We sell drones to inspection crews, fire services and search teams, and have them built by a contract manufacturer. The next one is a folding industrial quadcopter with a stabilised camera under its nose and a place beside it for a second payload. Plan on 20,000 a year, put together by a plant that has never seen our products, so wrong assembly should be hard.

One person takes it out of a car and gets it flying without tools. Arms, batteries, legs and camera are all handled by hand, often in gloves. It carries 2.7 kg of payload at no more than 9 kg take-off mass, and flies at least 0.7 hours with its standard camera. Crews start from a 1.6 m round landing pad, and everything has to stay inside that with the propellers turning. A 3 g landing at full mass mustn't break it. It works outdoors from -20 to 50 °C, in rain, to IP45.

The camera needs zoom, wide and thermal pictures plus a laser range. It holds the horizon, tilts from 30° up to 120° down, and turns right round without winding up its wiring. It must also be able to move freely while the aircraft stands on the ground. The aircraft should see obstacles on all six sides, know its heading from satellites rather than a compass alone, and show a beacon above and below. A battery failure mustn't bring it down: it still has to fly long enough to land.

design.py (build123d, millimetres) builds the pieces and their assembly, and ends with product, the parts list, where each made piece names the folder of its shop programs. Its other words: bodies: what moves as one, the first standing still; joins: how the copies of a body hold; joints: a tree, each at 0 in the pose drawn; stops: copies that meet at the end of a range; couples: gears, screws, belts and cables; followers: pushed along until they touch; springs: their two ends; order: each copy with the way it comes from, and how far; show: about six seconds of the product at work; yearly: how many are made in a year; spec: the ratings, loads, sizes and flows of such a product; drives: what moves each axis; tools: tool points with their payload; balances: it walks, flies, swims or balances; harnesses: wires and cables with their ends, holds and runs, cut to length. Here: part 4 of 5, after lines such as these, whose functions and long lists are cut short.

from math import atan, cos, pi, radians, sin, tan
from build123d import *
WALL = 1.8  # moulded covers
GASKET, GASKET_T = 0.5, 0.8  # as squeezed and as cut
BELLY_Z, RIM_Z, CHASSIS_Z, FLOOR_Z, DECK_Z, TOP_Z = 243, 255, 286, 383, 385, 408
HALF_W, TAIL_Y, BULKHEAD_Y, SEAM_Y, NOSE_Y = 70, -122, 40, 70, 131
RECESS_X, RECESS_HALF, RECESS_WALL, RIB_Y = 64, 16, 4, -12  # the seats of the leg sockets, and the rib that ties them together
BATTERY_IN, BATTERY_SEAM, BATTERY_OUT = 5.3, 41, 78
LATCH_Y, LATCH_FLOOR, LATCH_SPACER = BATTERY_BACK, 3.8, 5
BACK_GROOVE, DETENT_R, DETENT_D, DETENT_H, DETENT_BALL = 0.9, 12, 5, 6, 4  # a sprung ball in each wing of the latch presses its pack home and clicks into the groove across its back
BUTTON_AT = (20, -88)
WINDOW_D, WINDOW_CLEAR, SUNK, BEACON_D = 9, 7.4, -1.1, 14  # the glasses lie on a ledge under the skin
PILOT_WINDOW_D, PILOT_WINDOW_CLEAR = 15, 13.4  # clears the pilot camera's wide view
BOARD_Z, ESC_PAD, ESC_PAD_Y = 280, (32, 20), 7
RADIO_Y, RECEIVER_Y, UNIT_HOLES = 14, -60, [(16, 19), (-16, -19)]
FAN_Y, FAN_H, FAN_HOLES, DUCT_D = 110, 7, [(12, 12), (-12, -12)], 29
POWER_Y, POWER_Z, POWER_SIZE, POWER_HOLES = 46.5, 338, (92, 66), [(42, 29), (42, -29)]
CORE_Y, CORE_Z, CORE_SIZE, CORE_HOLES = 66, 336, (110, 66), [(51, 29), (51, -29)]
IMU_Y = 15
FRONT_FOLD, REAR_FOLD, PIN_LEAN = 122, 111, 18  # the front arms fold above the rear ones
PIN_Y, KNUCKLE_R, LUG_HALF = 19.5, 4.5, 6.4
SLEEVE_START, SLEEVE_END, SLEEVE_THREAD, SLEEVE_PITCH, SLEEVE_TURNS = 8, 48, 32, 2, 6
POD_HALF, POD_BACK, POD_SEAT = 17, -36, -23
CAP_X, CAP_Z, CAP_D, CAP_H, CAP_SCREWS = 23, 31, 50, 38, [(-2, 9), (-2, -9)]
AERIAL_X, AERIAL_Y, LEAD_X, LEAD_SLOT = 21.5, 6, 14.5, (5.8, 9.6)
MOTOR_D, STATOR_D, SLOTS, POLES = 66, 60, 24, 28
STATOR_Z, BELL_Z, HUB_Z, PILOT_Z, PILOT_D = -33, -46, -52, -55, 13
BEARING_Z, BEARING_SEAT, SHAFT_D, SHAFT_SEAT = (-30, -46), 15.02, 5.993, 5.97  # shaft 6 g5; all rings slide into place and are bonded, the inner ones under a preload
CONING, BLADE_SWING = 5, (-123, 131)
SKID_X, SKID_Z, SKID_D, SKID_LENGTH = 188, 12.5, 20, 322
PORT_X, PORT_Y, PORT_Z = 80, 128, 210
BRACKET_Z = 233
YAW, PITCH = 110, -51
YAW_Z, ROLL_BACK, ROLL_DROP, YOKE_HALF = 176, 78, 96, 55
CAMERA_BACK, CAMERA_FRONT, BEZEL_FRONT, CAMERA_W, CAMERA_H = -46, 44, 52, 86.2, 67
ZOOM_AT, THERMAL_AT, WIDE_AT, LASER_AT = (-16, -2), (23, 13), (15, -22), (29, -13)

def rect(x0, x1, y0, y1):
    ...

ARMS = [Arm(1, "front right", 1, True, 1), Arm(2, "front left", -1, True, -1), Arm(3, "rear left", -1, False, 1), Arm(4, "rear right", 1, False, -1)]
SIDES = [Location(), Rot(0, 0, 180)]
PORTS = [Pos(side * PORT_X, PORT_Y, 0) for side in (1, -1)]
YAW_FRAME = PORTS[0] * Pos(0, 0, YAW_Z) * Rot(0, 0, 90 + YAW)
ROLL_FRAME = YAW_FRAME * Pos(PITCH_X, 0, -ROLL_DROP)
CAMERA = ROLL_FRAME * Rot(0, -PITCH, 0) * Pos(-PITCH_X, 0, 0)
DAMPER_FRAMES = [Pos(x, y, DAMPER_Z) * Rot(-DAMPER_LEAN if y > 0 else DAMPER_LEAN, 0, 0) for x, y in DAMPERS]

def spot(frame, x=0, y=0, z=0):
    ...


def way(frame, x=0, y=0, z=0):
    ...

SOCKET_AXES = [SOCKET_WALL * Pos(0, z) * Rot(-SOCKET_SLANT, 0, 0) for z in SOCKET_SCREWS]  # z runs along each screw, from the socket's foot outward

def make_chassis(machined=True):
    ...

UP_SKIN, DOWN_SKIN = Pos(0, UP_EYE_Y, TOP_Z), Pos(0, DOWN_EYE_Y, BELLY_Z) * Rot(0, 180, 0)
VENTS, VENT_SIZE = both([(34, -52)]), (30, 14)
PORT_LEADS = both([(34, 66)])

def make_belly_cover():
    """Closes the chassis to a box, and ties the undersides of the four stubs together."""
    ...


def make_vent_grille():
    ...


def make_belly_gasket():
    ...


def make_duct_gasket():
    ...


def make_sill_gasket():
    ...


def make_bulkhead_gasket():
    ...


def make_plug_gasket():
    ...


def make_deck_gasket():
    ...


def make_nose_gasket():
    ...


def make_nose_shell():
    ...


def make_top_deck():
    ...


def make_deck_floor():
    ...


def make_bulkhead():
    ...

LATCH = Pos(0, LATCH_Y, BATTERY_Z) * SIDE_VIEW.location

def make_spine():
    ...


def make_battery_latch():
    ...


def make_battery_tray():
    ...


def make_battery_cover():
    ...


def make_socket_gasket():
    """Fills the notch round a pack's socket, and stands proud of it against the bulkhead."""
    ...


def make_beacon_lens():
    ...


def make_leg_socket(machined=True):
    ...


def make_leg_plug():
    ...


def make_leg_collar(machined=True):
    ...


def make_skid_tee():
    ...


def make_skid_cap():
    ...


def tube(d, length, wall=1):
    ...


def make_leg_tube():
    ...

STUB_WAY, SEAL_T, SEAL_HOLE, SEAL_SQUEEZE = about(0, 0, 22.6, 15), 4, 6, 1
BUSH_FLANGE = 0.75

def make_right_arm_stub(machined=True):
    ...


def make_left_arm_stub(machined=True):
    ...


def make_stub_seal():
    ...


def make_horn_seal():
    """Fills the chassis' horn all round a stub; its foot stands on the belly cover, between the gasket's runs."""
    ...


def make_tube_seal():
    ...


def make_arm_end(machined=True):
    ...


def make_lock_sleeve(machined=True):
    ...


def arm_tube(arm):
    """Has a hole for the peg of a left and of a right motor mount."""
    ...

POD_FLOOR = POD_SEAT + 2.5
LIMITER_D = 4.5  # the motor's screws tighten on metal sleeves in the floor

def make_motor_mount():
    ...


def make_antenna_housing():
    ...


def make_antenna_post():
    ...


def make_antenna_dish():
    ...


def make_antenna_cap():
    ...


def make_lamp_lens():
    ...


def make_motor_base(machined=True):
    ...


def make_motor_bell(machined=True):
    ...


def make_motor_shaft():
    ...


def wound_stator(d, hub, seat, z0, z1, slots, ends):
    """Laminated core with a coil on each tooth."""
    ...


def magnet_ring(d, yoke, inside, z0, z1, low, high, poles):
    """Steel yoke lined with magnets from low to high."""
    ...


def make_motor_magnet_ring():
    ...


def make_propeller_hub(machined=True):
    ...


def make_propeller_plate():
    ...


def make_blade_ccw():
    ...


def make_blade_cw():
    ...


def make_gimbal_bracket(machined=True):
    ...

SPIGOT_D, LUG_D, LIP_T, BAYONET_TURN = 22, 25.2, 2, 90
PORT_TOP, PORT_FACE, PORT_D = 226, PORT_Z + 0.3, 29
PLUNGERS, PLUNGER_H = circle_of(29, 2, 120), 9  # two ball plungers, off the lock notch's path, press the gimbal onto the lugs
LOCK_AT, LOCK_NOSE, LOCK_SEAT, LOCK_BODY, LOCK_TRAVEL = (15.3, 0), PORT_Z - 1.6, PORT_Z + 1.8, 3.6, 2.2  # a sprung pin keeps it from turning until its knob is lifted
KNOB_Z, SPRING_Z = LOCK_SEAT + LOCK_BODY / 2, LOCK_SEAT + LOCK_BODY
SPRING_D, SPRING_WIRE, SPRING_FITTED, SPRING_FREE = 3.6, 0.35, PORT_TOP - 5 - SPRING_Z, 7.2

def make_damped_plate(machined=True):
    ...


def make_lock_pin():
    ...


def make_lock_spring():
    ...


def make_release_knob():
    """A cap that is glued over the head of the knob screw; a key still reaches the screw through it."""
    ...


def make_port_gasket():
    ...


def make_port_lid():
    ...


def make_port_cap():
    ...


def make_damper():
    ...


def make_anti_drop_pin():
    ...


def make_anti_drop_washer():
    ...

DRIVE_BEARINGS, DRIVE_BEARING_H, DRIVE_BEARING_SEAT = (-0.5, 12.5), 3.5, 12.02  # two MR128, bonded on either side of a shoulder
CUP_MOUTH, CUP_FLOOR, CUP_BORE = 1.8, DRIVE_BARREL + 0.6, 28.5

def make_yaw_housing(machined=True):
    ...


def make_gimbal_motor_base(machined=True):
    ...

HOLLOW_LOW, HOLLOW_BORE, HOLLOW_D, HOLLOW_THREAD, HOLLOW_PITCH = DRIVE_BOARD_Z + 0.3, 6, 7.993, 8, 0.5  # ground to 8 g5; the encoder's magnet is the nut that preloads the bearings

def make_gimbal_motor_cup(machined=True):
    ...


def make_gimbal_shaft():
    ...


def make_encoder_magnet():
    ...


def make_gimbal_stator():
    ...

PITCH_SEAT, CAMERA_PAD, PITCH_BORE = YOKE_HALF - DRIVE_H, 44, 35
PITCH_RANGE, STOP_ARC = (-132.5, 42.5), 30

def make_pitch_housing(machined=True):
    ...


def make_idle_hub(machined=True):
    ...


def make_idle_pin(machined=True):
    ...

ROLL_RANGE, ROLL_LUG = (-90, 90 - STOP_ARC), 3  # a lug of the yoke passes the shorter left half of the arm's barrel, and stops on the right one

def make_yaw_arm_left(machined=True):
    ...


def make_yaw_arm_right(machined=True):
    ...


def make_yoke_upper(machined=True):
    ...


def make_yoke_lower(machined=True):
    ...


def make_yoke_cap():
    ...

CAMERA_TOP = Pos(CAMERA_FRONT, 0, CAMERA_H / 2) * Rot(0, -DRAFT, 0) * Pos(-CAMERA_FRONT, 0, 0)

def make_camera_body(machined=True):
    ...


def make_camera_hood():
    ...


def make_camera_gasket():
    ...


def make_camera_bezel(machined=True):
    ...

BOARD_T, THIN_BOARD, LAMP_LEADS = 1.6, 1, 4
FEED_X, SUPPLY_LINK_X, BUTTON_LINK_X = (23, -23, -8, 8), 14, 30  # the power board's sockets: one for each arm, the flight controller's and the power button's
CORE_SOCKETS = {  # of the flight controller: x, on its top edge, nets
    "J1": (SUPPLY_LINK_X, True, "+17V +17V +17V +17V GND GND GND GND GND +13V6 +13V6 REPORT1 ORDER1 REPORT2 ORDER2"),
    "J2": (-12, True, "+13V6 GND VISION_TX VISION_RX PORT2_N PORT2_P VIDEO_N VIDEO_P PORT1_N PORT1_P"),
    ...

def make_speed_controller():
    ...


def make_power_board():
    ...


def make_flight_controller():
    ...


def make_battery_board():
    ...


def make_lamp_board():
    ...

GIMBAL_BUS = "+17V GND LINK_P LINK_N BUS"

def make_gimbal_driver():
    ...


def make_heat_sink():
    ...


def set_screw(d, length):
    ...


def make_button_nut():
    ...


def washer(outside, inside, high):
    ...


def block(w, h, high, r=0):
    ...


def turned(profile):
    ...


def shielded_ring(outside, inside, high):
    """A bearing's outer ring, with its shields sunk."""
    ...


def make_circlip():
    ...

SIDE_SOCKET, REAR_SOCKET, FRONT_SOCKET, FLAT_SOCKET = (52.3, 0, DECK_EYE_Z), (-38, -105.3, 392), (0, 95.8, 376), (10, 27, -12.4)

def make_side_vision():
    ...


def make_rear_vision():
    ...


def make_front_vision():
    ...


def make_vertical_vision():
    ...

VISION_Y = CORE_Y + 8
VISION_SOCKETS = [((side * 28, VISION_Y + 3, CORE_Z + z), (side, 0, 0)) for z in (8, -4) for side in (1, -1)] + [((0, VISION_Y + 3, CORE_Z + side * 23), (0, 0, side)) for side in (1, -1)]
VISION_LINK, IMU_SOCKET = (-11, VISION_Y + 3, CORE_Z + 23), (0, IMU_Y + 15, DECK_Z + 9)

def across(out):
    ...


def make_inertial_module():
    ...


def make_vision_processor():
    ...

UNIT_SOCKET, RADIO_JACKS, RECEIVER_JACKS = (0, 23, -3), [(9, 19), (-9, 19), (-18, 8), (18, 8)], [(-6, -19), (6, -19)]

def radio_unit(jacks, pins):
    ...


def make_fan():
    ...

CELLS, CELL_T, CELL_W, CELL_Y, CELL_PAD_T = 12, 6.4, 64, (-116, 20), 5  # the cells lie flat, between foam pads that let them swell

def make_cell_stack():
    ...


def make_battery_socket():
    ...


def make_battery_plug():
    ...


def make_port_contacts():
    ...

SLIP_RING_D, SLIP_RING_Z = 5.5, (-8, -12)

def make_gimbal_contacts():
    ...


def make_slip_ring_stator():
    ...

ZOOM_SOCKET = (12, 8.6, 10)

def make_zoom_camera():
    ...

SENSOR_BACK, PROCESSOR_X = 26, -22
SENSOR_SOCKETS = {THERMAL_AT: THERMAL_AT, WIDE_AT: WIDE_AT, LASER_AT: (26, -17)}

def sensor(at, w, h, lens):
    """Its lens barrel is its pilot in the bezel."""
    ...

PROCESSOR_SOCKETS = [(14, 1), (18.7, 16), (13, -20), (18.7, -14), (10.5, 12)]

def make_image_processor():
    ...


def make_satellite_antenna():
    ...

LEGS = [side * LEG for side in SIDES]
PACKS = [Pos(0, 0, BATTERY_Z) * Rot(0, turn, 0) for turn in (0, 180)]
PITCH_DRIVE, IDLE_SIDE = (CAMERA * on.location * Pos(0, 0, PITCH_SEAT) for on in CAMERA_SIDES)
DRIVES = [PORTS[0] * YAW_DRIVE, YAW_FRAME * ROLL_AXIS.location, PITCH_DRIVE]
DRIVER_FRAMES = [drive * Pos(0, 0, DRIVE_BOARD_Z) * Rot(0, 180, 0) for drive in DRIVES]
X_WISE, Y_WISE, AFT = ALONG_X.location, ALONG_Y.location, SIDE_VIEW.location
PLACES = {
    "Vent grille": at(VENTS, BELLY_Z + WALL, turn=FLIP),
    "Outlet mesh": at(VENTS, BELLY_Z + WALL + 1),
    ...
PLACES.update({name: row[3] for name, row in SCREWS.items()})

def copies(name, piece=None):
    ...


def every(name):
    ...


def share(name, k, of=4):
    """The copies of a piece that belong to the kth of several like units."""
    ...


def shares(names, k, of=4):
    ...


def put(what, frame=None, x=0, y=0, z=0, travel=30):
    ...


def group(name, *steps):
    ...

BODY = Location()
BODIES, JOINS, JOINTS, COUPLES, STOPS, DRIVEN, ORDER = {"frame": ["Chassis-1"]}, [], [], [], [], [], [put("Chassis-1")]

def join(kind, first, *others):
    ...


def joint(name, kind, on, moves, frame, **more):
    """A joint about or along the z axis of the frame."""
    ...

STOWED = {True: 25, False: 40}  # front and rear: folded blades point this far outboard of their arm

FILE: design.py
for arm in ARMS:
    k, name, pod, pair = arm.number, arm.name, arm.pod, (arm.number - 1) % 2 + 1
    end, sleeve, mount, base, stator, lamp, lens, bell, shaft, magnets, hub, plate, pin = (f"{piece}-{k}" for piece in (
        "Arm end", "Lock sleeve", "Motor mount", "Motor base", "Motor stator", "Lamp board", "Lamp lens", "Motor bell", "Motor shaft", "Motor magnet ring", "Propeller hub", "Propeller plate", "Hinge pin"))
    boom, aerial, housing = (f"{piece}-{pair}" for piece in (("Front arm tube", "Front aerial", "Antenna housing") if arm.front else ("Rear arm tube", "Rear aerial", "Antenna post")))
    dish, cap, antenna = (f"{piece}-{pair}" for piece in ("Antenna dish", "Antenna cap", "Satellite antenna"))
    stub = f"{'Right' if arm.side > 0 else 'Left'} arm stub-{1 if arm.front else 2}"
    outer, inner, clips, bushes, pins, washers, waves = (share(piece, k) for piece in ("Motor bearing outer", "Motor bearing inner", "Circlip", "Hinge bush", "Tube screw", "Pivot washer", "Wave washer"))
    blades = share(f"Propeller blade {'CCW' if arm.hand > 0 else 'CW'}", 1 if arm.front else 2, 2)
    BODIES[f"{name} arm"] = [end, boom, mount, base, stator, lamp, lens, aerial, housing, *outer, *bushes, *shares(("Tube seal", "Tube screw", "Sleeve O-ring", "Motor bearing spacer", "Compression limiter", "Clamp screw", "Motor screw"), k), *([] if arm.front else [dish, cap, antenna, *share("Dish screw", pair, 2)])]
    BODIES[f"{name} sleeve"] = [sleeve]
    BODIES[f"{name} propeller"] = [bell, shaft, magnets, hub, plate, *inner, *clips, *washers, *waves, *shares(("Hub screw", "Pivot screw"), k)]
    join("press", stub, pin, f"Stub seal-{k}", f"Horn seal-{k}")
    join("press", boom, f"Tube seal-{k}")
    join("press", end, *bushes)
    join("press", mount, *share("Compression limiter", k))
    join("glue", boom, end)
    join("clamp", boom, mount, housing)
    join("glue", mount, lamp, aerial)
    join("glue", housing, lens)
    join("glue", base, stator, *outer)
    join("press", shaft, bell)
    join("glue", shaft, *inner)
    join("glue", bell, magnets)
    join("snap", shaft, *clips)
    inward = (1 if arm.front else -1) * arm.side
    stow = (arm.pod.inverse() * arm.rotor).orientation.Z
    after = {f"{name} lock.turn": 360 * SLEEVE_TURNS, f"{name} rotor": round(90 - inward * STOWED[arm.front] - stow) % 360, f"{name} blade 1": 80, f"{name} blade 2": -80}
    if not arm.front:
        after.update({f"{name.replace('rear', 'front')} rotor": 40 if arm.side > 0 else 65, **({"gimbal yaw": -YAW, "gimbal pitch": -PITCH} if arm.side > 0 else {})})
    # The sleeve holds the arm open only; folded, it lies against its neighbour or the body until the case's foam holds it
    joint(f"{name} fold", "hinge", "frame", f"{name} arm", arm.hinge * Pos(0, PIN_Y), range=[0, FRONT_FOLD if arm.front else REAR_FOLD], after=after, holds_by=[sleeve, stub])
    joint(f"{name} lock", "turn-slide", f"{name} arm", f"{name} sleeve", arm.hinge * X_WISE, range={"slide": [0, SLEEVE_PITCH * SLEEVE_TURNS], "turn": [0, 360 * SLEEVE_TURNS]}, holds_by=[f"Sleeve O-ring-{k}", sleeve])
    COUPLES.append({"follows": f"{name} lock.slide", "drive": f"{name} lock.turn", "ratio": SLEEVE_PITCH / 360, "between": [stub, sleeve]})
    joint(f"{name} rotor", "hinge", f"{name} arm", f"{name} propeller", pod * Pos(0, 0, STATOR_Z))
    STOPS += [{"joint": f"{name} fold", "at": 0, "between": [end, stub]}, {"joint": f"{name} lock.turn", "at": 0, "between": [sleeve, end]}]
    DRIVEN.append({"joint": f"{name} rotor", "by": [stator, magnets], "rated": 0.8, "peak": 1.5, "speed": 28200})
    for n in (1, 2):
        BODIES[f"{name} blade {n}"] = [blades[n - 1]]
        joint(f"{name} blade {n}", "hinge", f"{name} propeller", f"{name} blade {n}", arm.blades[n - 1], range=sorted(arm.hand * angle for angle in BLADE_SWING), holds_by=[waves[n - 1], blades[n - 1]])
    ORDER += [
        group(f"stub {k}", put(stub), put([f"Stub seal-{k}", f"Horn seal-{k}"], arm.root, x=-1, travel=40)),
        put(f"@stub {k}", BODY, z=-1, travel=60), put(share("Stub screw", k), BODY, z=1),
        group(f"boom {k}", put(boom), put(f"Tube seal-{k}", arm.root, x=1), put(end, arm.root, x=-1), put(pins[0], arm.hinge, z=1), put(pins[1], arm.hinge, z=-1), put(bushes[0], arm.hinge, z=1), put(bushes[1], arm.hinge, z=-1),
              put(f"Sleeve O-ring-{k}", arm.root, x=1, travel=arm.length), put(sleeve, arm.root, x=1, travel=arm.length)),
        group(f"bell {k}", put(bell), put(shaft, pod, z=1), put(clips[1], pod, z=-1), put(magnets, pod, z=1)),
        group(f"arm {k}", put(base), put([outer[0], inner[0]], pod, z=-1), put(f"Motor bearing spacer-{k}", pod, z=-1), put([outer[1], inner[1]], pod, z=-1), put(stator, pod, z=-1), put(f"@bell {k}", pod, z=-1, travel=40), put(clips[0], pod, z=1),
              put(mount, pod, z=1), put(share("Compression limiter", k), pod, z=1), put(share("Motor screw", k), pod, z=1), put([lamp, aerial], pod, z=1), put(f"@boom {k}", pod, z=1), put(housing, pod, z=1, travel=120), put(share("Clamp screw", k), pod, z=1), put(lens, pod, x=1),
              *([] if arm.front else [put(dish, pod, z=1), put(share("Dish screw", pair, 2), pod, z=1), put(antenna, pod, z=1), put(cap, pod, z=1, travel=50)])),
        put(f"@arm {k}", arm.root, x=1), put(pin, arm.hinge, z=1, travel=40)]
    if not arm.front:
        join("glue", dish, cap, antenna)

WINDOWS = every("Sensor window")
join("glue", "Top deck-1", *WINDOWS[:18], "Beacon lens-1")
join("glue", "Belly cover-1", *WINDOWS[18:24], "Beacon lens-2", *every("Vent grille"), "Belly gasket-1", "Duct mesh-1")
join("glue", "Fan-1", "Duct gasket-1")
join("snap", "Belly cover-1", *every("Grommet"))
join("glue", "Nose shell-1", *WINDOWS[24:], "Pilot window-1", "Nose gasket-1")
join("glue", "Deck floor-1", "Deck gasket-1", "Inertial damper pad-1")
join("glue", "Inertial damper pad-1", "Inertial module-1")
join("glue", "Chassis-1", *every("Thermal pad"), "Sill gasket-1")
join("glue", "Bulkhead-1", *every("Inlet mesh"), "Bulkhead gasket-1")
join("glue", "Power board-1", *every("Plug gasket"))
for grille, mesh in zip(every("Vent grille"), every("Outlet mesh")):
    join("glue", grille, mesh)
join("glue", "Vision processor-1", "Heat sink-1")
join("press", "Flight controller-1", *every("Standoff"))
join("press", "Spine-1", "Latch insert-1")  # a knurled insert that is melted in
join("solder", "Power board-1", *every("Battery plug"))
for k, side in enumerate(SIDES, 1):
    ORDER += [put(f"Leg socket-{k}", side, x=1), put(share("Socket screw", k, 2), side * SOCKET_AXES[0], z=-1, travel=120)]
ORDER += [
    put("Sill gasket-1", BODY, z=1, travel=50), put("Bulkhead-1", BODY, z=1), put(every("Bulkhead screw"), BODY, z=1, travel=15), put(every("Inlet mesh"), BODY, y=1), put("Bulkhead gasket-1", BODY, z=1),
    put("Spine-1", BODY, z=1), put(every("Spine screw"), BODY, z=-1), put("Latch insert-1", BODY, y=-1),
    put(every("Thermal pad"), BODY, z=-1, travel=50), put([*every("Speed controller")[2:], "Radio module-1", "Positioning receiver-1", "Fan-1"], BODY, z=-1, travel=50),
    *({"put": [f"Speed controller-{arm.number}"], "path": [[0, 0, -1], [-2 * arm.side, 0, 0], [0, 0, -50]]} for arm in ARMS[:2]),
    put(every("Unit screw")[:-2] + every("Fan screw"), BODY, z=-1, travel=50), put(["Vertical vision module-2", "Duct gasket-1"], BODY, z=-1), put(every("Unit screw")[-2:], BODY, z=-1),
    group("power", put("Power board-1"), put(every("Battery plug"), BODY, y=-1), put(every("Plug gasket"), BODY, y=-1)), put("@power", BODY, y=1), put(every("Board screw")[:4], BODY, y=1),
    group("core", put("Flight controller-1"), put(every("Standoff"), BODY, y=-1), put("Vision processor-1", BODY, y=1), put(every("Processor screw"), BODY, y=1), put("Heat sink-1", BODY, y=1)),
    {"put": ["@core"], "path": [[0, 10, 0], [0, 0, 100]]}, put(every("Board screw")[4:], BODY, y=1),
    put("Deck floor-1", BODY, z=1), put("Deck gasket-1", BODY, z=1), put(every("Floor screw"), BODY, z=1),
    put([*every("Side vision module"), "Rear vision module-1", "Front vision module-1", "Vertical vision module-1", "Inertial damper pad-1"], BODY, z=1), put([*every("Module screw"), "Inertial module-1"], BODY, z=1),
    group("deck", put("Top deck-1"), put(WINDOWS[:4], BODY, x=1), put(WINDOWS[4:8], BODY, x=-1), put(WINDOWS[8:12], BODY, y=-1), put([*WINDOWS[12:18], "Beacon lens-1", "Power button-1"], BODY, z=1),
          put("Button nut-1", BODY, z=-1)),
    put("@deck", BODY, z=1), put(every("Deck screw"), BODY, z=1),
    group("belly", put("Belly cover-1"), put([*WINDOWS[18:24], "Beacon lens-2", *every("Grommet")], BODY, z=-1), put([*every("Vent grille"), "Belly gasket-1"], BODY, z=1), put([*every("Outlet mesh"), "Duct mesh-1"], BODY, z=1, travel=35)),
    put("@belly", BODY, z=-1, travel=50), put(every("Belly screw") + every("Tie screw"), BODY, z=-1)]

ORDER += [put("Gimbal bracket-1", BODY, z=-1), put(every("Bracket screw"), BODY, z=-1)]
SPRINGS, LOCKS = [], []
for k, (name, port) in enumerate(zip(("right release", "left release"), PORTS), 1):
    plate, pin, knob, spring, grip = (f"{piece}-{k}" for piece in ("Damped plate", "Lock pin", "Knob screw", "Lock spring", "Release knob"))
    join("glue", plate, f"Port contacts-{k}", f"Port gasket-{k}", f"Port lid-{k}")
    join("glue", knob, grip)
    BODIES[name] = [pin, knob, grip]
    joint(name, "slide", "frame", name, port * Pos(*LOCK_AT, KNOB_Z), range=[0, LOCK_TRAVEL])
    STOPS += [{"joint": name, "at": 0, "between": [pin, plate]}, {"joint": name, "at": LOCK_TRAVEL, "between": [knob, plate]}]
    SPRINGS.append({"copy": spring, "from": [name, spot(port, *LOCK_AT, SPRING_Z)], "to": ["frame", spot(port, *LOCK_AT, SPRING_Z + SPRING_FITTED)]})
    dampers, catches = [], []
    for frame, damper, catch, ring_on in zip(DAMPER_FRAMES, *(share(piece, k, 2) for piece in ("Damper", "Anti-drop pin", "Anti-drop washer"))):
        join("snap", plate, damper)
        join("snap", "Gimbal bracket-1", damper)
        join("snap", catch, ring_on)
        dampers.append(put(damper, frame, z=1))
        catches += [put(catch, frame, z=-1, travel=36), put(ring_on, frame, z=1, travel=6)]
    LOCKS.append([put(pin, BODY, z=1, travel=19), put(knob, BODY, x=1, travel=10), put(spring, BODY, z=1, travel=12), put(f"Spring plug-{k}", BODY, z=1, travel=8), put(grip, BODY, x=1, travel=12)])
    ORDER += [group(f"port {k}", put(plate), put(share("Ball plunger", k, 2), BODY, z=1), *(LOCKS[1] if k == 2 else []), put([f"Port contacts-{k}", f"Port gasket-{k}"], BODY, z=-1), put(f"Port lid-{k}", BODY, z=1), *dampers),
              put(f"@port {k}", BODY, z=-1), *catches]
ORDER.append(put("Port cap-1", BODY, z=-1))
join("snap", "Damped plate-2", "Port cap-1")

ORDER += [group("nose", put("Nose shell-1"), put([*WINDOWS[24:], "Pilot window-1"], BODY, y=1), put("Nose gasket-1", BODY, y=-1)),
          put("@nose", BODY, y=1, travel=70), put(every("Upper nose screw") + every("Lower nose screw"), BODY, y=1, travel=60)]

for k, leg in enumerate(LEGS, 1):
    caps = share("Skid cap", k, 2)
    join("glue", f"Skid tee-{k}", f"Skid tube-{k}", f"Leg tube-{k}")
    join("glue", f"Leg tube-{k}", f"Leg plug-{k}")
    join("press", f"Skid tube-{k}", *caps)
    ORDER += [group(f"landing gear {k}", put(f"Skid tee-{k}"), put(f"Skid tube-{k}", leg, y=1, travel=190), put(caps[0], leg, y=-1), put(caps[1], leg, y=1), put(f"Leg tube-{k}", leg, z=1),
                    put(f"Leg collar-{k}", leg, z=1), put(f"Leg plug-{k}", leg, z=1, travel=50)), put(f"@landing gear {k}", leg, z=-1)]

FIXED, TURNING = [], []
for k, drive in enumerate(DRIVES, 1):
    base, cup, shaft, magnet, stator, magnets, driver = (f"{piece}-{k}" for piece in ("Gimbal motor base", "Gimbal motor cup", "Gimbal shaft", "Encoder magnet", "Gimbal stator", "Gimbal magnet ring", "Gimbal driver"))
    outer, inner = share("Gimbal bearing outer", k, 3), share("Gimbal bearing inner", k, 3)
    FIXED.append([base, *outer, stator, driver])
    TURNING.append([cup, shaft, magnet, *inner, magnets])
    join("glue", base, *outer, stator, driver)
    join("solder", driver, stator)
    join("press", shaft, cup)
    join("glue", shaft, *inner)  # retaining compound, cured under the preload
    join("glue", cup, magnets)
    ORDER += [group(f"cup {k}", put(cup), put(shaft, drive, z=1), put(magnets, drive, z=-1)),
              group(f"gimbal motor {k}", put(base), put([outer[0], inner[0]], drive, z=-1), put([outer[1], inner[1]], drive, z=1), put(stator, drive, z=1), put(f"@cup {k}", drive, z=1), put(magnet, drive, z=-1), put(driver, drive, z=-1))]
BASE_STEPS = [put(copy, frame, z=1) for copy, frame in zip(every("Base screw"), PLACES["Base screw"])]
IDLE_OUTER, IDLE_INNER = every("Gimbal bearing outer")[-1], every("Gimbal bearing inner")[-1]
SENSORS, PANES = ["Thermal camera-1", "Wide camera-1", "Laser rangefinder-1"], ["Zoom window-1", "Wide window-1", "Laser window-1", "Thermal window-1"]
join("glue", "Camera bezel-1", *PANES, "Camera gasket-1")
join("glue", "Camera body-1", "Camera hood-1", "Camera thermal pad-1")
join("glue", "Idle pin-1", IDLE_INNER)
join("glue", "Gimbal shaft-1", "Slip ring rotor-1")
join("solder", "Gimbal driver-1", "Gimbal contacts-1", "Slip ring stator-1")
join("glue", "Yoke upper-1", *every("Yoke cap"))
ORDER += [
    group("optics", put("Camera bezel-1"), put(PANES, CAMERA, x=1), put("Camera gasket-1", CAMERA, x=-1), put([*SENSORS, "Zoom camera-1"], CAMERA, x=-1), put(every("Zoom screw") + every("Sensor screw"), CAMERA, x=-1, travel=70),
          put("Image processor-1", CAMERA, x=-1), put(every("Image board screw"), CAMERA, x=-1)),
    group("pitch motor", put("Pitch housing-1"), put("@gimbal motor 3", CAMERA, y=1), *BASE_STEPS[4:]),
    group("camera case", put("Camera body-1"), put("Camera hood-1", CAMERA, z=1), put("Camera thermal pad-1", CAMERA, x=1, travel=100), put("@pitch motor", CAMERA, y=1), put(share("Flange screw", 1, 2), CAMERA, y=1),
          put("Idle hub-1", CAMERA, y=-1), put(share("Flange screw", 2, 2), CAMERA, y=-1), put([IDLE_OUTER, IDLE_INNER], CAMERA, y=-1), put("Idle pin-1", CAMERA, y=-1)),
    group("yoke", put("Yoke upper-1"), put("@gimbal motor 2", ROLL_FRAME, x=-1), put(every("Roll screw")[:2], ROLL_FRAME, x=1), put("Yoke lower-1", ROLL_FRAME, z=-1), put(every("Yoke screw"), ROLL_FRAME, z=-1), put(every("Roll screw")[2:], ROLL_FRAME, x=1)),
    group("yaw motor", put("@gimbal motor 1"), put(["Slip ring stator-1", "Slip ring rotor-1"], BODY, z=1), put("Gimbal contacts-1", BODY, z=1)),
    group("gimbal", put("@yoke"), put("Yaw arm right-1", YAW_FRAME, y=-1, travel=20), put("@yaw motor", BODY, z=1), put("Yaw arm left-1", YAW_FRAME, y=1, travel=20), put(every("Crank screw"), YAW_FRAME, y=1), *BASE_STEPS[2:4],
          put(every("Yaw screw"), BODY, z=-1, travel=120), put("Yaw housing-1", BODY, z=1, travel=40), *BASE_STEPS[:2],
          put("@camera case", ROLL_FRAME, x=1, travel=80), put(share("Pitch screw", 1, 2), CAMERA, y=1), put(share("Pitch screw", 2, 2), CAMERA, y=-1), put("Yoke cap-1", CAMERA, y=1), put("Yoke cap-2", CAMERA, y=-1),
          put("@optics", CAMERA, x=1, travel=100), put(every("Bezel screw"), CAMERA, x=1)),
    {**put("@gimbal", BODY, z=-1), "turn": {"at": spot(YAW_FRAME), "axis": [0, 0, 1], "angle": BAYONET_TURN}},
    *LOCKS[0]]
BODIES["gimbal arm"] = [*TURNING[0], *FIXED[1], "Slip ring rotor-1", "Yaw arm left-1", "Yaw arm right-1", *every("Yaw screw"), *every("Crank screw"), *share("Base screw", 2, 3)]
BODIES["gimbal yoke"] = [*TURNING[1], *TURNING[2], IDLE_INNER, *(copy for name in ("Idle pin", "Yoke upper", "Yoke lower", "Yoke cap", "Yoke screw", "Roll screw", "Pitch screw") for copy in every(name))]
BODIES["camera"] = [*FIXED[2], IDLE_OUTER, *SENSORS, *PANES, *share("Base screw", 3, 3), *(copy for name in (
    "Camera body", "Pitch housing", "Idle hub", "Camera hood", "Camera gasket", "Camera bezel", "Camera thermal pad", "Zoom camera", "Image processor", "Flange screw", "Bezel screw", "Zoom screw", "Sensor screw", "Image board screw") for copy in every(name))]
joint("gimbal yaw", "hinge", "frame", "gimbal arm", YAW_FRAME, range=[-320 - YAW, 320 - YAW])  # the controller's range: with its slip ring the axis may be turned without end
joint("gimbal roll", "hinge", "gimbal arm", "gimbal yoke", DRIVES[1], range=list(ROLL_RANGE))
joint("gimbal pitch", "hinge", "gimbal yoke", "camera", ROLL_FRAME * AFT, range=[angle - PITCH for angle in PITCH_RANGE])
STOPS += [{"joint": "gimbal roll", "at": angle, "between": ["Yoke upper-1", "Yaw arm right-1"]} for angle in ROLL_RANGE]
STOPS += [{"joint": "gimbal pitch", "at": angle - PITCH, "between": ["Idle hub-1", "Idle pin-1"]} for angle in PITCH_RANGE]
DRIVEN += [{"joint": f"gimbal {axis}", "by": [f"Gimbal stator-{k}", f"Gimbal magnet ring-{k}"], "rated": 0.08, "peak": 0.2, "speed": 90} for k, axis in enumerate(("yaw", "roll", "pitch"), 1)]

for arm in ARMS:
    k = arm.number
    ORDER += [put(what, arm.pod, z=-1) for what in (f"Propeller hub-{k}", share("Hub screw", k), share("Pivot washer", k), BODIES[f"{arm.name} blade 1"] + BODIES[f"{arm.name} blade 2"], share("Wave washer", k), f"Propeller plate-{k}", share("Pivot screw", k))]

BODIES["latch"] = ["Battery latch-1", *every("Latch plunger")]
join("glue", *BODIES["latch"])  # a light push fit, as filled nylon bears no more, secured with adhesive
joint("battery latch", "hinge", "frame", "latch", LATCH, range=[0, 90], holds_by=["Latch ball-1", "Battery tray-1"])
STOPS += [{"joint": "battery latch", "at": angle, "between": ["Battery latch-1", "Spine-1"]} for angle in (0, 90)]
FOLLOWERS = []
for k, (side, pack) in enumerate(zip(("right", "left"), PACKS), 1):
    name, detent, ball, pads = f"{side} battery", f"{side} detent", f"Latch ball-{k}", share("Cell pad", k, 2)
    tray, cover, cells, card, mouth, gasket = (f"{piece}-{k}" for piece in ("Battery tray", "Battery cover", "Cell stack", "Battery board", "Battery socket", "Socket gasket"))
    BODIES[name], BODIES[detent] = [tray, cover, cells, card, mouth, gasket, *pads], [ball]
    join("weld", tray, cover)
    join("glue", cells, tray, *pads)
    join("glue", mouth, gasket)
    join("solder", card, cells, mouth)
    joint(name, "slide", "frame", name, pack * Pos(BATTERY_SEAM, 0) * AFT, range=[0, 165], comes_out=True, after={"battery latch": 90})
    joint(detent, "slide", "latch", detent, PLACES["Latch ball"][k - 1], range=[-0.15, 1.05])
    FOLLOWERS.append({"joint": detent, "between": [ball, tray, "Spine-1"], "toward": -1})
    STOPS.append({"joint": name, "at": 0, "between": [tray, "Bulkhead-1"]})
    ORDER += [group(f"cells {k}", put(cells), put(pads[0], pack, z=1), put(pads[1], pack, z=-1), put(card, BODY, y=1), put(mouth, BODY, y=1), put(gasket, BODY, y=1)),
              group(name, put(tray), put(f"@cells {k}", pack, x=1, travel=50), put(cover, pack, x=1, travel=50)), put(f"@{name}", BODY, y=-1, travel=175)]
ORDER += [group("latch", put("Battery latch-1"), *(put([f"Latch plunger-{k}", f"Latch ball-{k}"], BODY, y=1) for k in (1, 2))), put("@latch", BODY, y=-1),
          *(put(f"{name}-1", BODY, y=-1) for name in ("Latch spacer", "Latch friction washer", "Latch washer", "Latch screw"))]


# ---------------------------------------------------------------- wiring
# Rails: VBUS, 46.2 V (52.8 full), 45 A and 61 A at full thrust, from both packs through their fuses and switches, which also take the braking current back;
#   when a pack drops out, the flight controller holds the current of the other to 50 A;
#   +13V6, 1.6 A, for the avionics, and +17V, 2.9 A, for two payloads, each from its own fused converter on the power board and handed out by the flight controller,
#   which has a 2 A fuse for each port; +3V3 is made on each board that has a processor.
# Power button: on the Power button harness it wakes the packs through their plugs; when it opens, their switches cut every rail.
# Rotor motors: a speed controller each (10 A, 20 A peak), fed through a 20 A fuse by a Feed harness and commanded by a Throttle harness;
#   the Arm harness carries its phases, the lamp's pair and the coax of the aerials. A controller stops when its commands cease.
# Gimbal motors and their Hall sensors: a gimbal driver each, soldered to the stator, on the Port, Yaw, Roll and Camera harnesses; a slip ring crosses the yaw axis.
# Fan, radio, receiver, inertial module and vision processor: a socket of the flight controller each.
# Vision modules and the camera's sensors: a camera cable each, from the vision or the image processor.

HARNESSES = []
COLOURS = {"+13V6": "red", "GND": "black", **dict.fromkeys(("+17V", "PAYLOAD1", "PAYLOAD2"), "pink")}
SIGNAL_COLOURS = ["white", "yellow", "blue", "green", "orange", "grey", "violet", "brown"]


def socket_of(copy, ref, frame=None, z=1):
    return {"board": copy, "ref": ref, **({"out": way(frame, z=z)} if frame else {})}


def end_on(copy, by, frame, mouth, out, row=None, **more):
    return {"on": copy, "by": by, "at": spot(frame, *mouth), "out": way(frame, *out), **({"row": way(frame, *row)} if row else {}), **more}


def taped(copy, frame, place, along, by="tape"):
    return {"by": by, "on": copy, "at": spot(frame, *place), "along": way(frame, *along)}


def sealed(piece, k, **more):
    frame = PLACES[piece][k - 1]
    return {"by": f"{piece}-{k}", "at": spot(frame, z=SEAL_T / 2), "along": way(frame, z=1), **more}


def led(frame, *points):
    """Points of a run, among which a hold may be named."""
    return [p if isinstance(p, str) else spot(frame, *p) for p in points]


def harness(name, after, ends, runs, holds=None, **content):
    """Each stretch between two ends or holds takes its cut length from the list."""
    lengths, laid = iter(CUT_LENGTHS.get(name, [])), []
    for run in runs:
        via = run["via"] if isinstance(run, dict) else run
        via = [item for stop in via[:-1] for item in ([stop, next(lengths, 0)] if isinstance(stop, str) else [stop])] + via[-1:]
        laid.append({**run, "via": via} if isinstance(run, dict) else via)
    HARNESSES.append({"name": name, "after": after, "ends": ends, "holds": holds or {}, "runs": laid, **content})


def loom(name, after, a, b, points, nets, amps, cover=None, holds=None, signal="AWG30", coax=False):
    """Thin, fine-stranded wires from pin to like pin. A video pair is twisted, or is two micro-coaxes with their screens on the ground pin."""
    pins = {net: str(k) for k, net in enumerate(nets.split(), 1)}
    pairs = [(net, net[:-1] + "N") for net in pins if net.endswith("_P")]
    core = lambda net, colour: [net, pins[net], pins[net], colour, 0.02]
    if coax:
        cables = [{"kind": "micro-coax AWG42", "d": 0.32, "cores": [core(net, "white"), core("GND", "grey")]} for pair in pairs for net in pair]
    else:
        cables = [{"kind": "2x0.05 PTFE twisted pair", "d": 1.3, "cores": [core(plus, "white"), core(minus, "blue")]} for plus, minus in pairs]
    wires = [[net, f"a.{k}", f"b.{k}", f"AWG{26 if amps > 1.2 else 28} PTFE flex {COLOURS[net]}" if net in COLOURS else f"{signal} PTFE flex {SIGNAL_COLOURS[k % 8]}", amps if net in COLOURS else 0.02]
             for k, net in enumerate(nets.split(), 1) if not net.endswith(("_P", "_N"))]
    harness(name, after, {"a": {**a, "keyed": "label"}, "b": {**b, "keyed": "label"}}, [{"via": ["a", *points, "b"], **({"cover": cover} if cover else {})}], holds,
            wires=wires, cables=[{**cable, "from": "a", "to": "b"} for cable in cables])


def from_core(name, after, ref, b, points, amps, cover=None, rename=str, holds=None, **more):
    loom(name, after, {**socket_of("Flight controller-1", ref), **more}, b, led(BODY, *points), rename(CORE_SOCKETS[ref][2]), amps, cover, holds)


def camera_cable(name, after, a, b, points, holds=None):
    harness(name, after, {"a": a, "b": b}, [["a", *points, "b"]], holds, cables=[{"kind": "screened camera cable", "d": 1.4, "from": "a", "to": "b", "amps": 0.4}])


CUT_LENGTHS = {
    "Arm front right": [60, 50, 38, 370, 52, 80, 95], "Feed front right": [95], "Throttle front right": [135],
    "Arm front left": [60, 50, 38, 370, 52, 85, 95], "Feed front left": [95], "Throttle front left": [140],
    "Arm rear left": [60, 50, 38, 335, 26, 55, 145, 75, 55], "Feed rear left": [130], "Throttle rear left": [75, 65],
    "Arm rear right": [60, 50, 38, 335, 26, 55, 145, 75, 55], "Feed rear right": [125], "Throttle rear right": [75, 85],
    "Port 1": [60, 55, 45, 15], "Port 2": [60, 55, 45, 15], "Radio": [55], "Receiver": [140], "Fan": [45], "Inertial": [80], "Vision link": [30], "Supply link": [29], "Power button": [90, 130],
    "Right vision": [140], "Left vision": [140], "Upward vision": [130, 50], "Rear vision": [130, 140], "Front vision": [26], "Downward vision": [100, 95], "Yaw": [130, 55],
    "Roll": [15, 185, 18], "Camera": [70], "Thermal camera": [36], "Wide camera": [36], "Laser rangefinder": [37], "Zoom camera": [27],
}
for arm in ARMS:
    k, s, pod, pair, title = arm.number, arm.side, arm.pod, (arm.number - 1) % 2 + 1, arm.name
    controller, inside = f"Speed controller-{k}", {"after": "Unit screw-1"}
    ends = {"motor": end_on(f"Motor stator-{k}", "lead", pod, (LEAD_X, 0, STATOR_Z), (0, 0, 1), (0, 1, 0), pitch=2.4),
            "lamp": socket_of(f"Lamp board-{k}", "J1", pod * X_WISE, -1),
            "aerial": end_on(f"{'Front' if arm.front else 'Rear'} aerial-{pair}", "solder", pod, (AERIAL_X - 3.3, AERIAL_Y, 3), (-1, 0, 0)),
            "phases": {**socket_of(controller, "J2"), **inside, "fitted_in_place": True}, "switch": {**socket_of(controller, "J4"), **inside},
            "radio": end_on("Radio module-1", "U.FL", Pos(0, RADIO_Y, BOARD_Z), (*RADIO_JACKS[k - 1], -2.9), (0, 0, -1), exit=[0, 1 if arm.front else -1, 0], **inside)}
    runs = [{"via": ["motor", *led(pod, (LEAD_X, 0, -20), (7, 0, -4)), "tip"], "cover": "braid"}, ["lamp", *led(pod, (8, -2, 0)), "tip"], ["aerial", *led(pod, (2, 4, -1)), "tip"],
            {"via": ["tip", *led(arm.root, (arm.length / 2, 0, 0), (0, 0, 0)), "root"], "cover": "braid"},
            ["root", "phases"], ["root", *led(arm.esc, (-9, 42, 12), (-13, 27, 13)), "switch"],
            ["root", *led(BODY, *([(s * 30, 84, 268), (s * 15, 50, 272)] if arm.front else [(s * 34, -90, 268), (s * 20, -60, 268), (s * 20, RIB_Y, 265)])), "radio"]]
    cables = [{"kind": "coax", "d": 1.13, "from": "aerial", "to": "radio"}]
    if not arm.front:
        ends["antenna"] = end_on(f"Satellite antenna-{pair}", "solder", pod, (CAP_X - 3, 0, CAP_Z + 2.5), (0, 0, -1))
        ends["receiver"] = end_on("Positioning receiver-1", "U.FL", Pos(0, RECEIVER_Y, BOARD_Z), (*RECEIVER_JACKS[pair - 1], -2.9), (0, 0, -1), exit=[s * 0.8, -0.6, 0], **inside)
        runs += [["antenna", *led(pod, (CAP_X - 3, 0, 21), (8, 0, 6)), "tip"], ["root", *led(BODY, (s * 33, -91, 274)), "receiver"]]
        cables.append({"kind": "coax", "d": 1.13, "from": "antenna", "to": "receiver"})
    harness(f"Arm {title}", f"@boom {k}", ends, runs, {"tip": sealed("Tube seal", k), "root": sealed("Stub seal", k, after=f"Hinge pin-{k}")}, cables=cables,
            wires=[*([phase, f"phases.{n}", f"motor.{n}", f"AWG18 silicone {colour}", 8] for n, (phase, colour) in enumerate(zip("UVW", ("red", "yellow", "black")), 1)),
                   ["+13V6", "switch.1", "lamp.1", "AWG28 PTFE red", 0.04], ["LAMP>GND", "switch.2", "lamp.2", "AWG28 PTFE black", 0.04]])
    x, low = FEED_X[k - 1], 258 if arm.front else 255
    harness(f"Feed {title}", "Board screw-1", {"a": {**socket_of("Power board-1", f"J{k + 2}"), "keyed": "label"}, "b": {**socket_of(controller, "J1", arm.esc), **inside}},
            [["a", *led(BODY, (x, 51, 278), (x, 34, low)), [*spot(arm.esc, -4.5 + 5 * s * (1 if arm.front else -1), -14 if arm.front else -28)[:2], low], "b"]],
            wires=[[f"FEED{k}>VBUS", "a.2", "b.1", "AWG16 silicone red", 10], ["GND", "a.1", "b.2", "AWG16 silicone black", 10]])
    x = CORE_SOCKETS[f"J{k + 3}"][0]
    points = [(x, 69, 272), (x, 48, 250), (spot(arm.esc, 11.5)[0], 6, 251)] if arm.front else [(x, 68, 280), (s * 17, 48, 271), "unit", (s * 15, 0, 267), (spot(arm.esc, 11.5)[0] - s * 7, RIB_Y, 256)]
    from_core(f"Throttle {title}", "Board screw-5", f"J{k + 3}", socket_of(controller, "J3"), points, 0.1, "twisted", lambda nets: nets.replace(f"THROTTLE{k}", f"THROTTLE{k}>THROTTLE") + ">REPORT",
              {} if arm.front else {"unit": taped("Radio module-1", BODY, (s * 12, RADIO_Y + 6, BOARD_Z - 5.4), (0, 1, 0))})

for k, (s, port) in enumerate(zip((1, -1), PORTS), 1):
    from_core(f"Port {k}", "@port 2", f"J{k + 7}", end_on(f"Port contacts-{k}", "lead", port, (0, 0, PORT_Z + 2), (0, 0, 1), (1, 0, 0), pitch=1),
              [p if isinstance(p, str) else (s * p[0], *p[1:]) for p in ((37, 68, 275), "grommet", (39, 69, 236.5), (50, 75, 238.5), "bar", (67, 115, 238), (76, 124, 236), "lid")],
              1.45, "sleeve", holds={"grommet": {"by": f"Grommet-{k}", "at": [*PORT_LEADS[k - 1], BELLY_Z + 1], "along": [0, 0, 1]},
                                    "bar": {"tie": "Gimbal bracket-1", "at": [s * 62.5, 97, BRACKET_Z + 3.8], "along": [s * 0.18, 1, 0]},
                                    "lid": taped(f"Port lid-{k}", port, (0, 0, PORT_TOP + 0.7), (0, 0, 1), "glue")}, fitted_in_place=True)  # neutral silicone seals the lead in the lid
for name, ref, copy, y, pins, points, amps in (("Radio", "J10", "Radio module-1", RADIO_Y, 6, [(7, 68, 283), (1, 58, 277)], 0.4),
                                               ("Receiver", "J11", "Positioning receiver-1", RECEIVER_Y, 4, [(-10, 67, 276), (-2, 48, 268), (0, RIB_Y, 264)], 0.15)):
    from_core(name, "Board screw-5", ref, end_on(copy, f"JST SH {pins}", Pos(0, y, BOARD_Z), UNIT_SOCKET, (0, 1, 0), (1, 0, 0)), points, amps, "twisted")
from_core("Fan", "Board screw-5", "J12", end_on("Fan-1", "lead", BODY, (-6, FAN_Y - 15, BOARD_Z - 4), (0, -1, 0), (1, 0, 0), pitch=1), [(-5, 78, 279)], 0.08)
from_core("Inertial", "Module screw-1", "J3", end_on("Inertial module-1", "JST SH 4", BODY, IMU_SOCKET, (0, 1, 0), (1, 0, 0)), [(-32, 74.5, 381), (-31, 72, 391), (-14, 50, 394)], 0.04)
from_core("Vision link", "Processor screw-1", "J2", end_on("Vision processor-1", "JST SH 10", BODY, VISION_LINK, (0, 0, 1), (1, 0, 0)), [(-12.5, 74.5, 378.5), (-14, 78.5, 372)], 0.9)
from_core("Supply link", "Board screw-5", "J1", socket_of("Power board-1", "J7"), [(SUPPLY_LINK_X, 60, 380.5)], 0.9)
loom("Power button", "Module screw-1", socket_of("Power board-1", "J8"), end_on("Power button-1", "lead", BODY, (BUTTON_AT[0], BUTTON_AT[1] + 4.4, TOP_Z - 10.5), (0, 1, 0), (1, 0, 0), pitch=1),
     led(BODY, (BUTTON_LINK_X, 56, 380.5), (BUTTON_LINK_X, 73, 380), (BUTTON_LINK_X, 73, 389), "floor", (19, -5, 391), (18, -40, 392), (BUTTON_AT[0], -66, 396)), "STANDBY WAKE", 0.01, "twisted",
     {"floor": taped("Deck floor-1", BODY, (22, 28, DECK_Z + 0.8), (0, 1, 0))})

SIDE_WAY, FAR_WAY = [(41, 77, 358), (41, 77, 384), (41, 62, 395.5), (40, 12, 395.5)], [(48, 78, 350), (49, 78, 385), (46, 62, 399)]
for (mouth, out), (name, copy, frame, plug, facing, points) in zip(VISION_SOCKETS, (
        ("Right", "Side vision module-1", SIDES[0], SIDE_SOCKET, (-1, 0, 0), SIDE_WAY), ("Left", "Side vision module-2", SIDES[1], SIDE_SOCKET, (-1, 0, 0), [(-x, y, z) for x, y, z in SIDE_WAY]),
        ("Upward", "Vertical vision module-1", UP_SKIN, FLAT_SOCKET, (0, 1, 0), [*FAR_WAY, "floor", (18, 6, 394)]),
        ("Rear", "Rear vision module-1", BODY, REAR_SOCKET, (0, 1, 0), [*((-x, y, z) for x, y, z in FAR_WAY), "floor", (-35, -5, 391), (-37, -72, 391)]),
        ("Front", "Front vision module-1", BODY, FRONT_SOCKET, (0, -1, 0), [(0, 81, 372)]),
        ("Downward", "Vertical vision module-2", DOWN_SKIN, FLAT_SOCKET, (0, 1, 0), [(0, 77, 280), (-4, 52, 265), "unit", (-7, RIB_Y, 265), (-8, -38, 258)]))):
    holds = {"floor": taped("Deck floor-1", BODY, (out[0] * 33, 28, DECK_Z + 0.8), (0, 1, 0)), "unit": taped("Radio module-1", BODY, (-6, RADIO_Y + 6, BOARD_Z - 5.3), (0, 1, 0))}
    camera_cable(f"{name} vision", "Module screw-1", end_on("Vision processor-1", "JST SH 6", BODY, mouth, out, across(out)), end_on(copy, "JST SH 6", frame, plug, facing, (0, 1, 0) if facing[0] else (1, 0, 0)),
                 led(BODY, *points), {hold: holds[hold] for hold in holds if hold in points})

OVER_DRIVER = [(-8.5, 0, 5), (-5.2, 0, 6.5), (-2.4, 0, 5)]
IN_DRIVER = [taped(f"Gimbal driver-{k}", frame, (-1.6, 0, THIN_BOARD), (0, 0, 1), "glue") for k, frame in enumerate(DRIVER_FRAMES, 1)]  # keeps the twist from the solder joints
IN_CAMERA = {"after": "Pitch screw-5"}
loom("Yaw", "@yaw motor", end_on("Slip ring rotor-1", "lead", DRIVER_FRAMES[0], (0, 0, SLIP_RING_Z[1]), (0, 0, -1), (0, 1, 0), pitch=0.9), socket_of("Gimbal driver-2", "J1", DRIVER_FRAMES[1]),
     led(YAW_FRAME, (0.6, 0, 1), (-4, 0, -3.4), (-22, 0, -3.4), (-38, 0, -11), (-79, -1, -42), "arm", (-90, -1, -72), (-98.5, -2, -81), (-99.5, -8.5, -90)), GIMBAL_BUS, 1.15,
     holds={"arm": taped("Yaw arm right-1", YAW_FRAME, (-81.6, -2, -58), (0, 0, 1), "glue")}, signal="AWG32", coax=True)
loom("Roll", "Roll screw-1", socket_of("Gimbal driver-2", "J2", DRIVER_FRAMES[1]), {**socket_of("Gimbal driver-3", "J1", DRIVER_FRAMES[2]), **IN_CAMERA},
     [*led(DRIVER_FRAMES[1], *OVER_DRIVER), "roll", *led(ROLL_FRAME, *((x - ROLL_BACK, y, 0) for x, y in ((0, 0), (5.5, 7), (8.2, 36), (23, 59))), (-22, 57.9, 0), (-14, 60, 0), (-5, 63, 0), (0, 57, 0)),
      "pitch", *led(DRIVER_FRAMES[2], *((-x, y, z) for x, y, z in reversed(OVER_DRIVER)))], GIMBAL_BUS, 0.85, holds={"roll": IN_DRIVER[1], "pitch": {**IN_DRIVER[2], **IN_CAMERA}}, signal="AWG32", coax=True)
PROCESSOR_ENDS = [end_on("Image processor-1", f"JST SH {5 if k == 0 else 6}", CAMERA, (PROCESSOR_X + 4, *p), (1, 0, 0), (0, 1, 0)) for k, p in enumerate(PROCESSOR_SOCKETS)]
loom("Camera", "Pitch screw-5", socket_of("Gimbal driver-3", "J2", DRIVER_FRAMES[2]), PROCESSOR_ENDS[0], led(CAMERA, (17, 22, 0), (20, 15, -3), (8, 10, -9), (-4, 12, -5)), GIMBAL_BUS, 0.6, signal="AWG32")
for copy, place, processor in zip(SENSORS, SENSOR_SOCKETS.values(), PROCESSOR_ENDS[1:]):
    camera_cable(copy[:-2], "Image processor-1", processor, end_on(copy, "JST SH 6", CAMERA, (SENSOR_BACK - 3, *place), (-1, 0, 0), (0, 1, 0)), [])
camera_cable("Zoom camera", "Image processor-1", PROCESSOR_ENDS[4], end_on("Zoom camera-1", "JST SH 6", CAMERA, ZOOM_SOCKET, (-1, 0, 0), (0, 1, 0)), [])


if __name__ == "__main__":
    assembly = Compound(children=[
        Location() * make_chassis(),  # Chassis-1
        Location() * make_belly_cover(),  # Belly cover-1
        Pos(0, 0, RIM_Z - GASKET) * make_belly_gasket(),  # Belly gasket-1
        *copies("Vent grille", make_vent_grille()),  # Vent grille
        *copies("Outlet mesh", block(*VENT_SIZE, 0.2, 2)),  # Outlet mesh
        Pos(0, FAN_Y, BELLY_Z + WALL) * washer(24, 0, 0.2),  # Duct mesh-1
        Pos(0, FAN_Y, BOARD_Z - FAN_H - GASKET_T) * make_duct_gasket(),  # Duct gasket-1
        Pos(0, 0, CHASSIS_Z) * make_sill_gasket(),  # Sill gasket-1
        Location() * make_bulkhead(),  # Bulkhead-1
        Pos(0, 0, FLOOR_Z - GASKET_T) * make_bulkhead_gasket(),  # Bulkhead gasket-1
        *copies("Inlet mesh", block(29, 5, 0.2, 1)),  # Inlet mesh
        Location() * make_spine(),  # Spine-1
        Location() * make_deck_floor(),  # Deck floor-1
        Pos(0, 0, DECK_Z) * make_deck_gasket(),  # Deck gasket-1
        Location() * make_top_deck(),  # Top deck-1
        Pos(*BUTTON_AT, TOP_Z) * turned([(0, -12), (4.4, -12), (4.4, -8), (5, -8), (5, 0), (6.5, 0), (6, 1), (4, 1), (4, 0.6), (3.7, 0.6), (3.6, 1), (0, 1)]),  # Power button-1
        Pos(*BUTTON_AT, TOP_Z - WALL) * make_button_nut(),  # Button nut-1
        Pos(0, SEAM_Y, 0) * Y_WISE * make_nose_gasket(),  # Nose gasket-1
        Location() * make_nose_shell(),  # Nose shell-1
        *copies("Beacon lens", make_beacon_lens()),  # Beacon lens
        *copies("Sensor window", washer(WINDOW_D, 0, 0.8)),  # Sensor window
        *copies("Pilot window", washer(PILOT_WINDOW_D, 0, 0.8)),  # Pilot window
        *copies("Grommet", turned([(1.25, -1), (5, -1), (5, 0), (4, 0), (4, WALL), (4.6, WALL), (3.8, WALL + 1.2), (1.25, WALL + 1.2)])),  # Grommet
        LATCH * make_battery_latch(),  # Battery latch-1
        *copies("Latch plunger", turned([(2.03, 0), (2.53, 0), (2.53, DETENT_H - 0.3), (2.2, DETENT_H), (0, DETENT_H), (0, DETENT_H - 0.4), (2.03, DETENT_H - 0.4)])),  # Latch plunger
        *copies("Latch ball", Sphere(DETENT_BALL / 2)),  # Latch ball
        LATCH * washer(3.5, 2.5, -4),  # Latch insert-1
        LATCH * washer(4, 2.6, LATCH_SPACER),  # Latch spacer-1
        LATCH * Pos(0, 0, LATCH_FLOOR - 0.15) * washer(6, 4, 1.5),  # Latch friction washer-1
        LATCH * Pos(0, 0, LATCH_SPACER) * washer(6, 2.7, 0.5),  # Latch washer-1
        *copies("Speed controller", make_speed_controller()),  # Speed controller
        *copies("Thermal pad", block(*ESC_PAD, 3.5)),  # Thermal pad
        Pos(0, POWER_Y, POWER_Z) * Y_WISE * make_power_board(),  # Power board-1
        Pos(0, CORE_Y, CORE_Z) * Y_WISE * make_flight_controller(),  # Flight controller-1
        *copies("Standoff", washer(4.2, 2.5, 8)),  # Standoff
        Location() * make_vision_processor(),  # Vision processor-1
        Pos(0, VISION_Y + 4, CORE_Z) * make_heat_sink(),  # Heat sink-1
        Pos(0, FAN_Y, BOARD_Z) * make_fan(),  # Fan-1
        Pos(0, RADIO_Y, BOARD_Z) * radio_unit(RADIO_JACKS, 6),  # Radio module-1
        Pos(0, RECEIVER_Y, BOARD_Z) * radio_unit(RECEIVER_JACKS, 4),  # Positioning receiver-1
        Pos(0, IMU_Y, DECK_Z) * block(24, 20, 3),  # Inertial damper pad-1
        Location() * make_inertial_module(),  # Inertial module-1
        *copies("Side vision module", make_side_vision()),  # Side vision module
        Location() * make_rear_vision(),  # Rear vision module-1
        Location() * make_front_vision(),  # Front vision module-1
        *copies("Vertical vision module", make_vertical_vision()),  # Vertical vision module
        *copies("Battery plug", make_battery_plug()),  # Battery plug
        *copies("Plug gasket", make_plug_gasket()),  # Plug gasket
        *copies("Battery tray", make_battery_tray()),  # Battery tray
        *copies("Battery cover", make_battery_cover()),  # Battery cover
        *copies("Cell stack", make_cell_stack()),  # Cell stack
        *copies("Cell pad", block(54, 130, CELL_PAD_T)),  # Cell pad
        *copies("Battery board", make_battery_board()),  # Battery board
        *copies("Battery socket", make_battery_socket()),  # Battery socket
        *copies("Socket gasket", make_socket_gasket()),  # Socket gasket
        *copies("Leg socket", make_leg_socket()),  # Leg socket
        *copies("Leg plug", make_leg_plug()),  # Leg plug
        *copies("Leg collar", make_leg_collar()),  # Leg collar
        *copies("Leg tube", make_leg_tube()),  # Leg tube
        *copies("Skid tee", make_skid_tee()),  # Skid tee
        *copies("Skid tube", tube(SKID_D, SKID_LENGTH - 6)),  # Skid tube
        *copies("Skid cap", make_skid_cap()),  # Skid cap
        *copies("Right arm stub", make_right_arm_stub()),  # Right arm stub
        *copies("Left arm stub", make_left_arm_stub()),  # Left arm stub
        *copies("Hinge pin", turned([(0, 0), (1.6, 0), (2, 0.4), (2, 25.6), (1.6, 26), (0, 26)])),  # Hinge pin
        *copies("Hinge bush", turned([(2.02, BUSH_FLANGE - 6), (2.5, BUSH_FLANGE - 6), (2.77, -4.8), (2.77, 0), (4.75, 0), (4.75, BUSH_FLANGE), (2.02, BUSH_FLANGE)])),  # Hinge bush
        *copies("Stub seal", make_stub_seal()),  # Stub seal
        *copies("Horn seal", make_horn_seal()),  # Horn seal
        *copies("Tube seal", make_tube_seal()),  # Tube seal
        *copies("Arm end", make_arm_end()),  # Arm end
        *copies("Lock sleeve", make_lock_sleeve()),  # Lock sleeve
        *copies("Sleeve O-ring", Torus(14.25, 0.75)),  # Sleeve O-ring
        *copies("Front arm tube", arm_tube(ARMS[0])),  # Front arm tube
        *copies("Rear arm tube", arm_tube(ARMS[2])),  # Rear arm tube
        *copies("Tube screw", set_screw(3, 4)),  # Tube screw
        *copies("Motor mount", make_motor_mount()),  # Motor mount
        *copies("Compression limiter", washer(LIMITER_D + 0.06, 3.2, POD_FLOOR - POD_SEAT)),  # Compression limiter
        *copies("Antenna housing", make_antenna_housing()),  # Antenna housing
        *copies("Antenna post", make_antenna_post()),  # Antenna post
        *copies("Antenna dish", make_antenna_dish()),  # Antenna dish
        *copies("Antenna cap", make_antenna_cap()),  # Antenna cap
        *copies("Satellite antenna", make_satellite_antenna()),  # Satellite antenna
        *copies("Front aerial", block(5.6, 1, 104)),  # Front aerial
        *copies("Rear aerial", block(5.6, 1, 39)),  # Rear aerial
        *copies("Lamp board", make_lamp_board()),  # Lamp board
        *copies("Lamp lens", make_lamp_lens()),  # Lamp lens
        *copies("Motor base", make_motor_base()),  # Motor base
        *copies("Motor stator", wound_stator(STATOR_D, 42, 20, STATOR_Z - 9, STATOR_Z, SLOTS, 2.5)),  # Motor stator
        *copies("Motor bearing outer", shielded_ring(15, 8.9, 5)),  # Motor bearing outer
        *copies("Motor bearing inner", washer(8.9, 6, 5)),  # Motor bearing inner
        *copies("Motor bearing spacer", washer(14.9, 13, BEARING_Z[0] - BEARING_Z[1] - 5)),  # Motor bearing spacer
        *copies("Motor shaft", make_motor_shaft()),  # Motor shaft
        *copies("Circlip", make_circlip()),  # Circlip
        *copies("Motor bell", make_motor_bell()),  # Motor bell
        *copies("Motor magnet ring", make_motor_magnet_ring()),  # Motor magnet ring
        *copies("Propeller hub", make_propeller_hub()),  # Propeller hub
        *copies("Propeller plate", make_propeller_plate()),  # Propeller plate
        *copies("Pivot washer", washer(16, 10.2, 0.5)),  # Pivot washer
        *copies("Wave washer", washer(16, 10.5, 0.7)),  # Wave washer
        *copies("Propeller blade CCW", make_blade_ccw()),  # Propeller blade CCW
        *copies("Propeller blade CW", make_blade_cw()),  # Propeller blade CW
        Location() * make_gimbal_bracket(),  # Gimbal bracket-1
        *copies("Damper", make_damper()),  # Damper
        *copies("Anti-drop pin", make_anti_drop_pin()),  # Anti-drop pin
        *copies("Anti-drop washer", make_anti_drop_washer()),  # Anti-drop washer
        *copies("Damped plate", make_damped_plate()),  # Damped plate
        *copies("Port contacts", make_port_contacts()),  # Port contacts
        *copies("Ball plunger", turned([(0, -0.3), (0.4, -0.24), (0.8, 0), (2, 0), (2, PLUNGER_H), (0, PLUNGER_H)])),  # Ball plunger
        *copies("Lock pin", make_lock_pin()),  # Lock pin
        *copies("Lock spring", make_lock_spring()),  # Lock spring
        *copies("Release knob", make_release_knob()),  # Release knob
        *copies("Spring plug", set_screw(5, 5)),  # Spring plug
        *copies("Port lid", make_port_lid()),  # Port lid
        *copies("Port gasket", make_port_gasket()),  # Port gasket
        PORTS[1] * Pos(0, 0, PORT_Z) * make_port_cap(),  # Port cap-1
        PORTS[0] * make_yaw_housing(),  # Yaw housing-1
        DRIVER_FRAMES[0] * make_gimbal_contacts(),  # Gimbal contacts-1
        DRIVER_FRAMES[0] * make_slip_ring_stator(),  # Slip ring stator-1
        DRIVER_FRAMES[0] * turned(rect(0, HOLLOW_BORE / 2 - 0.05, *SLIP_RING_Z)),  # Slip ring rotor-1
        *copies("Gimbal motor base", make_gimbal_motor_base()),  # Gimbal motor base
        *copies("Gimbal stator", make_gimbal_stator()),  # Gimbal stator
        *copies("Gimbal bearing outer", shielded_ring(12, 9.2, DRIVE_BEARING_H)),  # Gimbal bearing outer

        *copies("Gimbal bearing inner", washer(9.2, 8, DRIVE_BEARING_H)),  # Gimbal bearing inner
        *copies("Gimbal shaft", make_gimbal_shaft()),  # Gimbal shaft
        *copies("Gimbal motor cup", make_gimbal_motor_cup()),  # Gimbal motor cup
        *copies("Gimbal magnet ring", magnet_ring(CUP_BORE - 0.05, 0.7, 24.9, 2.5, CUP_FLOOR, 2.7, 15.5, 14)),  # Gimbal magnet ring
        *copies("Encoder magnet", make_encoder_magnet()),  # Encoder magnet
        *copies("Gimbal driver", make_gimbal_driver()),  # Gimbal driver
        YAW_FRAME * make_yaw_arm_left(),  # Yaw arm left-1
        YAW_FRAME * make_yaw_arm_right(),  # Yaw arm right-1
        ROLL_FRAME * make_yoke_upper(),  # Yoke upper-1
        ROLL_FRAME * make_yoke_lower(),  # Yoke lower-1
        *copies("Yoke cap", make_yoke_cap()),  # Yoke cap
        CAMERA * make_camera_body(),  # Camera body-1
        PITCH_DRIVE * make_pitch_housing(),  # Pitch housing-1
        IDLE_SIDE * make_idle_hub(),  # Idle hub-1
        ROLL_FRAME * AFT * Pos(0, 0, PITCH_SEAT) * make_idle_pin(),  # Idle pin-1
        CAMERA * CAMERA_TOP * make_camera_hood(),  # Camera hood-1
        CAMERA * Pos(CAMERA_FRONT, 0, 0) * X_WISE * make_camera_gasket(),  # Camera gasket-1
        CAMERA * make_camera_bezel(),  # Camera bezel-1
        CAMERA * make_zoom_camera(),  # Zoom camera-1
        CAMERA * sensor(THERMAL_AT, 22, 20, 18.85),  # Thermal camera-1
        CAMERA * sensor(WIDE_AT, 11, 11, 6.85),  # Wide camera-1
        CAMERA * sensor(LASER_AT, 16, 18, 12.85),  # Laser rangefinder-1
        CAMERA * make_image_processor(),  # Image processor-1
        CAMERA * Pos(CAMERA_BACK + 2, 0, 0) * X_WISE * block(36, 30, 2.5),  # Camera thermal pad-1
        CAMERA * X_WISE * Pos(*ZOOM_AT, BEZEL_FRONT + 5.2) * washer(42, 0, 1),  # Zoom window-1
        CAMERA * X_WISE * Pos(*WIDE_AT, BEZEL_FRONT - 0.8) * washer(9, 0, 0.8),  # Wide window-1
        CAMERA * X_WISE * Pos(*LASER_AT, BEZEL_FRONT - 0.8) * washer(15, 0, 0.8),  # Laser window-1
        CAMERA * X_WISE * Pos(*THERMAL_AT, BEZEL_FRONT + 0.6) * block(25, 23, 1, 3),  # Thermal window-1
        *copies("Stub screw"),  # Stub screw
        *copies("Tie screw"),  # Tie screw
        *copies("Socket screw"),  # Socket screw
        *copies("Belly screw"),  # Belly screw
        *copies("Bracket screw"),  # Bracket screw
        *copies("Bulkhead screw"),  # Bulkhead screw
        *copies("Spine screw"),  # Spine screw
        *copies("Floor screw"),  # Floor screw
        *copies("Deck screw"),  # Deck screw
        *copies("Upper nose screw"),  # Upper nose screw
        *copies("Lower nose screw"),  # Lower nose screw
        *copies("Unit screw"),  # Unit screw
        *copies("Fan screw"),  # Fan screw
        *copies("Board screw"),  # Board screw
        *copies("Processor screw"),  # Processor screw
